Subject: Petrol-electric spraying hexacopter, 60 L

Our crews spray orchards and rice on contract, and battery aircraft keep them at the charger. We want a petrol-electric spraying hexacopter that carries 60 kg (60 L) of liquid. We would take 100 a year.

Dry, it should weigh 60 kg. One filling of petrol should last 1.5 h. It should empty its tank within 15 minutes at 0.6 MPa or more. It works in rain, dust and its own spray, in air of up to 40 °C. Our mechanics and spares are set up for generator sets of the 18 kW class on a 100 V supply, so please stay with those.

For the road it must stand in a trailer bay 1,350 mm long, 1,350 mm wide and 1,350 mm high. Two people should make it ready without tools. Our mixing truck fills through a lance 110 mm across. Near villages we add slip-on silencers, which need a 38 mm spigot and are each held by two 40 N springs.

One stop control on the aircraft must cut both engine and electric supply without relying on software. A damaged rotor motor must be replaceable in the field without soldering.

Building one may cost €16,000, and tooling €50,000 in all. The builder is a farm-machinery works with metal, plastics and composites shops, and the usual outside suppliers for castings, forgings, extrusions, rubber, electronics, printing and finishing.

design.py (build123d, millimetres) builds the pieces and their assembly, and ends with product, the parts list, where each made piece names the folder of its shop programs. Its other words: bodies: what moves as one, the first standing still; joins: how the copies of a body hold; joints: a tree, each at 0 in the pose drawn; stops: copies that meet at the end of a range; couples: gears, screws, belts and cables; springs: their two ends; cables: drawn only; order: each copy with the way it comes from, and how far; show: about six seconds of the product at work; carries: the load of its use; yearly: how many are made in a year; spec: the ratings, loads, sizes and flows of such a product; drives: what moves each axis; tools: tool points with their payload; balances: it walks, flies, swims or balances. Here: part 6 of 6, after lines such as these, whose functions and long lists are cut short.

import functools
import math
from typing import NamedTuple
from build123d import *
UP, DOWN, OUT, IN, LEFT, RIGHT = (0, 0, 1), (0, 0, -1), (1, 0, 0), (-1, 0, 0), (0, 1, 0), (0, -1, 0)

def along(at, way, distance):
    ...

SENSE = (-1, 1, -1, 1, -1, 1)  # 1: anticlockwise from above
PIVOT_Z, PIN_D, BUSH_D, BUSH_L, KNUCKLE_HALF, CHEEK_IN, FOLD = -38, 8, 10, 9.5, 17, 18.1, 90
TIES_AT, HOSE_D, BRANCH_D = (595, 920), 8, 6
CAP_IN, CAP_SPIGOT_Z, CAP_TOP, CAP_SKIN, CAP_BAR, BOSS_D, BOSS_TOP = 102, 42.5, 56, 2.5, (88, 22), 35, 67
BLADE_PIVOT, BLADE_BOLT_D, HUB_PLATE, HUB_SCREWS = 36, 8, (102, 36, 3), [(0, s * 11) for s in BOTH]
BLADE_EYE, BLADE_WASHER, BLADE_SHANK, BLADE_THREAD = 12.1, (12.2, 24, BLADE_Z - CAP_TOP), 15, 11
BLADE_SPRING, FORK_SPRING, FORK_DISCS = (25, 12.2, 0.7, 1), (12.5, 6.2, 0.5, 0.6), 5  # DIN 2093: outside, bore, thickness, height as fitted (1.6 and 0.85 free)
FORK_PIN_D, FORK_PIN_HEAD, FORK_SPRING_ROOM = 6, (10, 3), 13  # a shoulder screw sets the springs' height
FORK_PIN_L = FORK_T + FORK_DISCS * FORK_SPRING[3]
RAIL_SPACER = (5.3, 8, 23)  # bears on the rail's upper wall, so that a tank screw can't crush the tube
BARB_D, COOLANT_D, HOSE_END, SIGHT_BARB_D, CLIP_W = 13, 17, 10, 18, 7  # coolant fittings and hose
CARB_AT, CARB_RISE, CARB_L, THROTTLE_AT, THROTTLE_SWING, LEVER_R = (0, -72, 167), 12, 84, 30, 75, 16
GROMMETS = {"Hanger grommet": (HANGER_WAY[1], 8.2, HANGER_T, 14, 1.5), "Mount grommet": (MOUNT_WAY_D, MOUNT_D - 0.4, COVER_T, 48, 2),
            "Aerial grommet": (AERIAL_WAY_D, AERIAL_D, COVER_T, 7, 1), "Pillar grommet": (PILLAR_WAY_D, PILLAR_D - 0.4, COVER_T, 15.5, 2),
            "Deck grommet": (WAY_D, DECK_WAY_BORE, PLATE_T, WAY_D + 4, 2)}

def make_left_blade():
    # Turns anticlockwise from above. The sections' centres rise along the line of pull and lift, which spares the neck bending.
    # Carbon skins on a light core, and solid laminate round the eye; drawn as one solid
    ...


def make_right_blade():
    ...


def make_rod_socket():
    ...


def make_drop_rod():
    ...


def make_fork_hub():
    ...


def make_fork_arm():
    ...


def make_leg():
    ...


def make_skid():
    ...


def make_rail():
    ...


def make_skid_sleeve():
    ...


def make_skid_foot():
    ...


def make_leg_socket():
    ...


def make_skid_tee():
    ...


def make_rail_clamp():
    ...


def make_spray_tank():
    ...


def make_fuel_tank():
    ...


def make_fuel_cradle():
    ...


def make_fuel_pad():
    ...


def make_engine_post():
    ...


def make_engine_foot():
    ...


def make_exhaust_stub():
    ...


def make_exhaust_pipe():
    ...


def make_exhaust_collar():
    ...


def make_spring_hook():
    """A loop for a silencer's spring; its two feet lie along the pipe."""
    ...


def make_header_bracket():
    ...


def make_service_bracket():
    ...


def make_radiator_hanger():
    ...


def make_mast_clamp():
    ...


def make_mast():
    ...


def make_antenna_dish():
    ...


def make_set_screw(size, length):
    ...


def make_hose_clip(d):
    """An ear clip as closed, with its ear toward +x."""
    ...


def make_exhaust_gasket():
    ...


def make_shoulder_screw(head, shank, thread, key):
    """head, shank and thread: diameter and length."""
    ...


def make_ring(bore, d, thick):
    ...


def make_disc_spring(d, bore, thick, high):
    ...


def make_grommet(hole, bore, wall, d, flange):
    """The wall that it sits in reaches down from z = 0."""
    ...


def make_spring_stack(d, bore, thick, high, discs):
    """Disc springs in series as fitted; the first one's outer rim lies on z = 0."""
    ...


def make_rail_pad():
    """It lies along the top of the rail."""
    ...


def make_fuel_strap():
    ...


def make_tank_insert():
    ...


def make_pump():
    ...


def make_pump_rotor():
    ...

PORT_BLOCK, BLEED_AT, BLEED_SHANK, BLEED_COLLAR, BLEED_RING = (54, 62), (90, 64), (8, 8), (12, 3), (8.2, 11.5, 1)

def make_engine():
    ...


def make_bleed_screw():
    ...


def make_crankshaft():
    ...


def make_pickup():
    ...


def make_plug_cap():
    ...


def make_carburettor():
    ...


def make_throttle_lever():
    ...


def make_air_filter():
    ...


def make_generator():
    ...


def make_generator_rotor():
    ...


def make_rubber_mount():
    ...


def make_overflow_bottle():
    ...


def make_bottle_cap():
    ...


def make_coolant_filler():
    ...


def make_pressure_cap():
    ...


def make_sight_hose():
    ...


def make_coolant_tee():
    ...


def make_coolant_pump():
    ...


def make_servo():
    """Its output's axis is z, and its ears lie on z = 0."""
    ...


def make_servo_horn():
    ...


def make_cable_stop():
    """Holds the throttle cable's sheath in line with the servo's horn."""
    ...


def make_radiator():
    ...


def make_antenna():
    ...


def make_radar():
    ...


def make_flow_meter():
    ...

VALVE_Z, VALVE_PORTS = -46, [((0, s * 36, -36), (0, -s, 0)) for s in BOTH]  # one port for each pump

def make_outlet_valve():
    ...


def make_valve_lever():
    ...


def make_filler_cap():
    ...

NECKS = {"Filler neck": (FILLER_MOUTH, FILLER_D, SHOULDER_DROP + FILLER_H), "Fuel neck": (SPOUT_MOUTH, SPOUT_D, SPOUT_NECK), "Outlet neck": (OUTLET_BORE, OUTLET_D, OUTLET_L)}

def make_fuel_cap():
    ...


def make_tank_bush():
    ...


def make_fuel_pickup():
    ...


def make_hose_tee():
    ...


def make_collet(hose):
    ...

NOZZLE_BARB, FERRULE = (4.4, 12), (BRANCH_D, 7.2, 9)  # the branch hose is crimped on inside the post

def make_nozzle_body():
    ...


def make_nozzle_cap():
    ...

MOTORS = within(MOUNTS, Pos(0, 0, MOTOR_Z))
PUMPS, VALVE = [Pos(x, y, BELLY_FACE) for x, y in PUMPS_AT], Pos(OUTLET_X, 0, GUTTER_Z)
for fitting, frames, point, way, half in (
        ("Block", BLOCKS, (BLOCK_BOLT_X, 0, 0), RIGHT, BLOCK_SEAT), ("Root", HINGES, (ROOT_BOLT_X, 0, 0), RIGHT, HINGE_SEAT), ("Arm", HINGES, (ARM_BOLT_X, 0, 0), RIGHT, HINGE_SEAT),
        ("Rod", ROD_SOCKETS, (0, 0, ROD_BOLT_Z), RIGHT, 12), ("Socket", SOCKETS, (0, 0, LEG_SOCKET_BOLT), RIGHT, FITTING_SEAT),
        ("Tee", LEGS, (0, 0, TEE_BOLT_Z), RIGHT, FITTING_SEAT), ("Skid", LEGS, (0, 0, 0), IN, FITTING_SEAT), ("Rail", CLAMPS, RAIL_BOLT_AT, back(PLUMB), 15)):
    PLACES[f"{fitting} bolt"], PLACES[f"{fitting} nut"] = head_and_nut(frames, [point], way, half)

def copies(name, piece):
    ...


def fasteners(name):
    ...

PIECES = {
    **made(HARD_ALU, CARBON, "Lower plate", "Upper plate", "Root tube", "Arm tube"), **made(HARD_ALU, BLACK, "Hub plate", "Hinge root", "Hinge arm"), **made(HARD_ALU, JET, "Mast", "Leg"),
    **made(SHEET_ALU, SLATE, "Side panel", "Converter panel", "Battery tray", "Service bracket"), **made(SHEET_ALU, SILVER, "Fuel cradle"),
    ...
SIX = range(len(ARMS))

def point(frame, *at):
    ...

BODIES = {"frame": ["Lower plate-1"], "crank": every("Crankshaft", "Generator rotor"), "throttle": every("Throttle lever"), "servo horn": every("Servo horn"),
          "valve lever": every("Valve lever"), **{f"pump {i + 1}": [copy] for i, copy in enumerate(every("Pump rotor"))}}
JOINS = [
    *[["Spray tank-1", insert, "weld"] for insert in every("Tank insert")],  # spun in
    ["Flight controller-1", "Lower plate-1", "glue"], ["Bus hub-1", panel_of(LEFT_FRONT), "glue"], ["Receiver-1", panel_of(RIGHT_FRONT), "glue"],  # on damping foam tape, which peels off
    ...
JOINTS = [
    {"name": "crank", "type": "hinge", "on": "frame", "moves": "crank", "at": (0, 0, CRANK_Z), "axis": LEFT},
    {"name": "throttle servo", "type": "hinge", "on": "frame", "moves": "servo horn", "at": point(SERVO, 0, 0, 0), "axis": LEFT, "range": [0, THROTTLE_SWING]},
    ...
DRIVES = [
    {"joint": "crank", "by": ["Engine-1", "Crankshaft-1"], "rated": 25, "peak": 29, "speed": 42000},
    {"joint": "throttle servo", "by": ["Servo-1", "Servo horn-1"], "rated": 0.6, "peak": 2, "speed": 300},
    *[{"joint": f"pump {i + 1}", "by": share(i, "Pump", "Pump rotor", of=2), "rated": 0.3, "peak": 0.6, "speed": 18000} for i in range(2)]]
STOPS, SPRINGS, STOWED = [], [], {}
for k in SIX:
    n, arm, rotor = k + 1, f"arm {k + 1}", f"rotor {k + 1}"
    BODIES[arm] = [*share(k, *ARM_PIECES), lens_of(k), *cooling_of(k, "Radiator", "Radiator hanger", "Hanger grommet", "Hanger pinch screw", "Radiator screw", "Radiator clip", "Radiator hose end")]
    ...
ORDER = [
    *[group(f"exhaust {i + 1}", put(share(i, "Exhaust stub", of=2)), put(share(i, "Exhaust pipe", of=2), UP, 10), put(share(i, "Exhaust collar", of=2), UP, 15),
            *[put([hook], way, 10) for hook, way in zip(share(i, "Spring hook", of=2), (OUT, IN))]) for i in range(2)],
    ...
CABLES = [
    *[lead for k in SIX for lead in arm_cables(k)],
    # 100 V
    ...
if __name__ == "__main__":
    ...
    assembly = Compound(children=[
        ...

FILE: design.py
        *copies("Blade spring", make_disc_spring(*BLADE_SPRING)),  # Blade spring
        *copies("Blade bolt", make_shoulder_screw((13, 5.5), (BLADE_BOLT_D, BLADE_SHANK), (6, BLADE_THREAD), 4)),  # Blade bolt
        *copies("Left blade", make_left_blade()),  # Left blade
        *copies("Right blade", make_right_blade()),  # Right blade
        *copies("Rod socket", make_rod_socket()),  # Rod socket
        *fasteners("Rod socket screw"),  # Rod socket screw
        *copies("Drop rod", make_drop_rod()),  # Drop rod
        *copies("Fork hub", make_fork_hub()),  # Fork hub
        *fasteners("Hub pinch screw"),  # Hub pinch screw
        *copies("Fork arm", make_fork_arm()),  # Fork arm
        *copies("Fork screw", make_shoulder_screw(FORK_PIN_HEAD, (FORK_PIN_D, FORK_PIN_L), (5, 6), 3)),  # Fork screw
        *fasteners("Post lock screw"),  # Post lock screw
        *copies("Fork spring", make_spring_stack(*FORK_SPRING, FORK_DISCS)),  # Fork spring
        *copies("Hose tee", make_hose_tee()),  # Hose tee
        *fasteners("Tee screw"),  # Tee screw
        *copies("Tee collet", make_collet(BRANCH_D)),  # Tee collet
        *copies("Feed collet", make_collet(HOSE_D)),  # Feed collet
        *copies("Branch end", make_ring(4, BRANCH_D, NOZZLE_BARB[1])),  # Branch end
        *copies("Branch ferrule", make_ring(*FERRULE)),  # Branch ferrule
        *copies("Nozzle body", make_nozzle_body()),  # Nozzle body
        *copies("Nozzle cap", make_nozzle_cap()),  # Nozzle cap
        *copies("Radiator", make_radiator()),  # Radiator
        *copies("Radiator hanger", make_radiator_hanger()),  # Radiator hanger
        *fasteners("Hanger pinch screw"),  # Hanger pinch screw
        *fasteners("Radiator screw"),  # Radiator screw
        *copies("Radiator hose end", make_ring(BARB_D - 0.5, COOLANT_D, HOSE_END)),  # Radiator hose end
        *copies("Radiator clip", make_hose_clip(COOLANT_D)),  # Radiator clip
        *copies("Coolant hose end", make_ring(BARB_D - 0.5, COOLANT_D, HOSE_END)),  # Coolant hose end
        *copies("Coolant clip", make_hose_clip(COOLANT_D)),  # Coolant clip
        *copies("Sight clip", make_hose_clip(24)),  # Sight clip
        *copies("Hanger grommet", make_grommet(*GROMMETS["Hanger grommet"])),  # Hanger grommet
        *copies("Mast clamp", make_mast_clamp()),  # Mast clamp
        *fasteners("Mast pinch screw"),  # Mast pinch screw
        *copies("Mast", make_mast()),  # Mast
        *copies("Mast screw", make_set_screw(3, 5)),  # Mast screw
        *copies("Antenna dish", make_antenna_dish()),  # Antenna dish
        *copies("Antenna", make_antenna()),  # Antenna
        *copies("Leg", make_leg()),  # Leg
        *copies("Leg socket", make_leg_socket()),  # Leg socket
        *fasteners("Leg screw"),  # Leg screw
        *copies("Skid tee", make_skid_tee()),  # Skid tee
        *copies("Rail clamp", make_rail_clamp()),  # Rail clamp
        *copies("Skid", make_skid()),  # Skid
        *copies("Skid foot", make_skid_foot()),  # Skid foot
        *copies("Skid sleeve", make_skid_sleeve()),  # Skid sleeve
        *copies("Rail", make_rail()),  # Rail
        *fasteners("Clamp screw"),  # Clamp screw
        *fasteners("Clamp nut"),  # Clamp nut
        *fasteners("Rail bolt"),  # Rail bolt
        *fasteners("Rail nut"),  # Rail nut
        *copies("Spray tank", make_spray_tank()),  # Spray tank
        *copies("Fuel tank", make_fuel_tank()),  # Fuel tank
        *copies("Fuel cradle", make_fuel_cradle()),  # Fuel cradle
        *copies("Fuel pad", make_fuel_pad()),  # Fuel pad
        *copies("Fuel strap", make_fuel_strap()),  # Fuel strap
        *copies("Rail pad", make_rail_pad()),  # Rail pad
        *copies("Tank insert", make_tank_insert()),  # Tank insert
        *copies("Rail spacer", make_ring(*RAIL_SPACER)),  # Rail spacer
        *fasteners("Tank screw"),  # Tank screw
        *fasteners("Belly screw"),  # Belly screw
        *copies("Filler cap", make_filler_cap()),  # Filler cap
        *copies("Fuel cap", make_fuel_cap()),  # Fuel cap
        *copies("Fuel pickup", make_fuel_pickup()),  # Fuel pickup
        *copies("Tank bush", make_tank_bush()),  # Tank bush
        *copies("Filler neck", make_ring(*NECKS["Filler neck"])),  # Filler neck
        *copies("Fuel neck", make_ring(*NECKS["Fuel neck"])),  # Fuel neck
        *copies("Outlet neck", make_ring(*NECKS["Outlet neck"])),  # Outlet neck
        *copies("Pump", make_pump()),  # Pump
        *copies("Pump rotor", make_pump_rotor()),  # Pump rotor
        *copies("Radar", make_radar()),  # Radar
        *copies("Flow meter", make_flow_meter()),  # Flow meter
        *copies("Outlet valve", make_outlet_valve()),  # Outlet valve
        *copies("Valve lever", make_valve_lever()),  # Valve lever
        *copies("Engine post", make_engine_post()),  # Engine post
        *fasteners("Post screw"),  # Post screw
        *copies("Rubber mount", make_rubber_mount()),  # Rubber mount
        *copies("Engine foot", make_engine_foot()),  # Engine foot
        *fasteners("Mount screw"),  # Mount screw
        *fasteners("Foot screw"),  # Foot screw
        *copies("Engine", make_engine()),  # Engine
        *copies("Crankshaft", make_crankshaft()),  # Crankshaft
        *copies("Generator", make_generator()),  # Generator
        *copies("Generator rotor", make_generator_rotor()),  # Generator rotor
        *copies("Overflow bottle", make_overflow_bottle()),  # Overflow bottle
        *copies("Bottle cap", make_bottle_cap()),  # Bottle cap
        *copies("Coolant filler", make_coolant_filler()),  # Coolant filler
        *copies("Pressure cap", make_pressure_cap()),  # Pressure cap
        *copies("Sight hose", make_sight_hose()),  # Sight hose
        *copies("Coolant tee", make_coolant_tee()),  # Coolant tee
        *copies("Coolant pump", make_coolant_pump()),  # Coolant pump
        *copies("Bleed ring", make_ring(*BLEED_RING)),  # Bleed ring
        *copies("Bleed screw", make_bleed_screw()),  # Bleed screw
        *copies("Pickup", make_pickup()),  # Pickup
        *copies("Plug cap", make_plug_cap()),  # Plug cap
        *copies("Carburettor", make_carburettor()),  # Carburettor
        *copies("Throttle lever", make_throttle_lever()),  # Throttle lever
        *copies("Air filter", make_air_filter()),  # Air filter
        *fasteners("Tie bolt"),  # Tie bolt
        *copies("Exhaust gasket", make_exhaust_gasket()),  # Exhaust gasket
        *copies("Exhaust stub", make_exhaust_stub()),  # Exhaust stub
        *copies("Exhaust pipe", make_exhaust_pipe()),  # Exhaust pipe
        *copies("Exhaust collar", make_exhaust_collar()),  # Exhaust collar
        *copies("Spring hook", make_spring_hook()),  # Spring hook
        *copies("Header bracket", make_header_bracket()),  # Header bracket
        *fasteners("Exhaust screw"),  # Exhaust screw
        *copies("Service bracket", make_service_bracket()),  # Service bracket
        *fasteners("Bracket screw"),  # Bracket screw
        *fasteners("Service screw"),  # Service screw
        *fasteners("Header screw"),  # Header screw
        *copies("Servo", make_servo()),  # Servo
        *copies("Servo horn", make_servo_horn()),  # Servo horn
        *copies("Cable stop", make_cable_stop()),  # Cable stop
        *fasteners("Servo screw"),  # Servo screw
        *fasteners("Block bolt"),  # Block bolt
        *fasteners("Block nut"),  # Block nut
        *fasteners("Root bolt"),  # Root bolt
        *fasteners("Root nut"),  # Root nut
        *fasteners("Arm bolt"),  # Arm bolt
        *fasteners("Arm nut"),  # Arm nut
        *fasteners("Rod bolt"),  # Rod bolt
        *fasteners("Rod nut"),  # Rod nut
        *fasteners("Socket bolt"),  # Socket bolt
        *fasteners("Socket nut"),  # Socket nut
        *fasteners("Tee bolt"),  # Tee bolt
        *fasteners("Tee nut"),  # Tee nut
        *fasteners("Skid bolt"),  # Skid bolt
        *fasteners("Skid nut"),  # Skid nut
    ])

product = {
    "name": "Petrol-electric spraying hexacopter, 60 L",
    "yearly": 100,
    "pieces": PIECES,
    "bodies": BODIES,
    "joins": JOINS,
    "joints": JOINTS,
    "stops": STOPS,
    "springs": SPRINGS,
    "couples": [{"follows": "throttle", "drive": "throttle servo", "ratio": 1, "cable": True}],
    "drives": DRIVES,
    # 100 V, 180 A: generator, three 25 mm2 phases, liquid-cooled rectifier with its 250 A fuse, two 35 mm2 leads, M8 studs of the distribution board. The two 12S packs, in series
    #   through the 200 A fuse, join the board by the battery manager's contactor and the coupling on 16 mm2, and add up to 250 A for some seconds.
    #   The rectifier's governor holds the bus at 98 V by the throttle servo, and reads the coolant's temperature in its cold plate. When the load drops, it cuts the spark from
    #   103 V on, within one turn, and the packs take up to 60 A for a second: the bus stays under 110 V, a suppressor on the board clips what is faster, and all on it bears 130 V.
    #   Each arm: XT90, 80 A fuse, two 6 mm2 leads (29 A hovering, limited to 72 A), two supply plugs, speed controller, phase plug, three 4 mm2 phases, motor (43 A hovering,
    #   73 A peak); a signal lead from the flight controller; two leads from the controller's 12 V to the lamp board (0.1 A).
    #   Power module: two 6 mm2 leads from the board, through a 10 A fuse (3.3 A). It loses 26 W at most, which its door and both plates shed at 1.4 W/K, about 20 K over the air.
    # 48 V, 6 A, from the power module: both pumps (2.5 A each, drivers built in), each on a four-core lead with its speed signal.
    # 12 V, 6 A, from the power module: ignition module (1.3 A, with two pickups and two plug leads) and coolant pump (2.1 A).
    # 5 V, 5 A, from the power module: flight controller; from it the receiver with its three aerial leads, the rectifier's signal and the bus hub; from the hub the antenna,
    #   radar, flow meter, fuel level and status lamp.
    # 5 V, 2 A, standby: the battery manager draws it from the packs' balance leads, ahead of its contactor, for its own wake input and the flight controller's second input.
    # The start button wakes the manager, which pre-charges the bus and closes its contactor; the rectifier then cranks the engine when the pilot asks.
    # The stop button latches, and cuts both sources without software: one pole grounds the ignition, and the other holds the contactor open. From afar, the receiver's kill
    #   output grounds the ignition, and the flight controller has the contactor opened.
    # The rotors have no brakes or encoders. Hoses and the throttle's Bowden cable are listed as cables; signal plugs are part of their leads
    "cables": CABLES,
    "tools": [{"on": "Spray tank-1", "at": (0, 0, 700), "payload_kg": 60}],
    "balances": True,
    "order": ORDER,
    "show": [
        {"move": STOWED, "seconds": 0.6},
        {"move": {f"fold {k + 1}": FOLD for k in SIX}, "seconds": 1},
        {"move": {f"fold {k + 1}": 0 for k in SIX}, "seconds": 1},
        {"move": {**{joint: 0 for joint in STOWED}, "crank": 720, "throttle servo": 25}, "seconds": 0.6},
        {"move": {"crank": 2160, "throttle servo": THROTTLE_SWING, **{f"rotor {k + 1}": 540 * SENSE[k] for k in SIX}}, "seconds": 1},
        {"move": {"crank": 6480, "pump 1": 2160, "pump 2": 2160, **{f"rotor {k + 1}": 2520 * SENSE[k] for k in SIX}}, "seconds": 2.4, "steady": True}],
    "carries": [{"on": ["Spray tank-1"], "newtons": 590}, {"on": ["Fuel tank-1"], "newtons": 90}],
    # A rotor lifts 196 N when hovering at 120 kg (2,900 rpm, 8.3 N m, 2.8 kW from the bus), and 330 N at its peak torque (3,770 rpm). There the motor needs
    #   75.4 V of back-EMF and 73 A through 0.15 ohm, 86.4 V in all, and the bus has 88 V.
    # The coolant takes up 15 to 20 kW; the radiators, with 0.07 m2 open to the downwash, shed 390 W/K, and hold it 40 to 50 K over the air.
    "spec": {"grams": 60000, "size": [None, None, 1350], "volts": 100, "watts": 18000, "run_hours": 1.5,
             "flows": [{"of": "water", "bar": 0.1, "in": point(VALVE, 0, 0, -6), "out": point(VALVE, *along(*VALVE_PORTS[0], 3)),
                        "open": {"outlet valve": 0}, "shut": {"outlet valve": 90}, "bore": 6}],
             "loads": [{"on": "Hub plate-1", "newtons": 330, "way": UP, "at": point(MOTORS[0], 0, 0, BOSS_TOP + HUB_PLATE[2])}]},
}
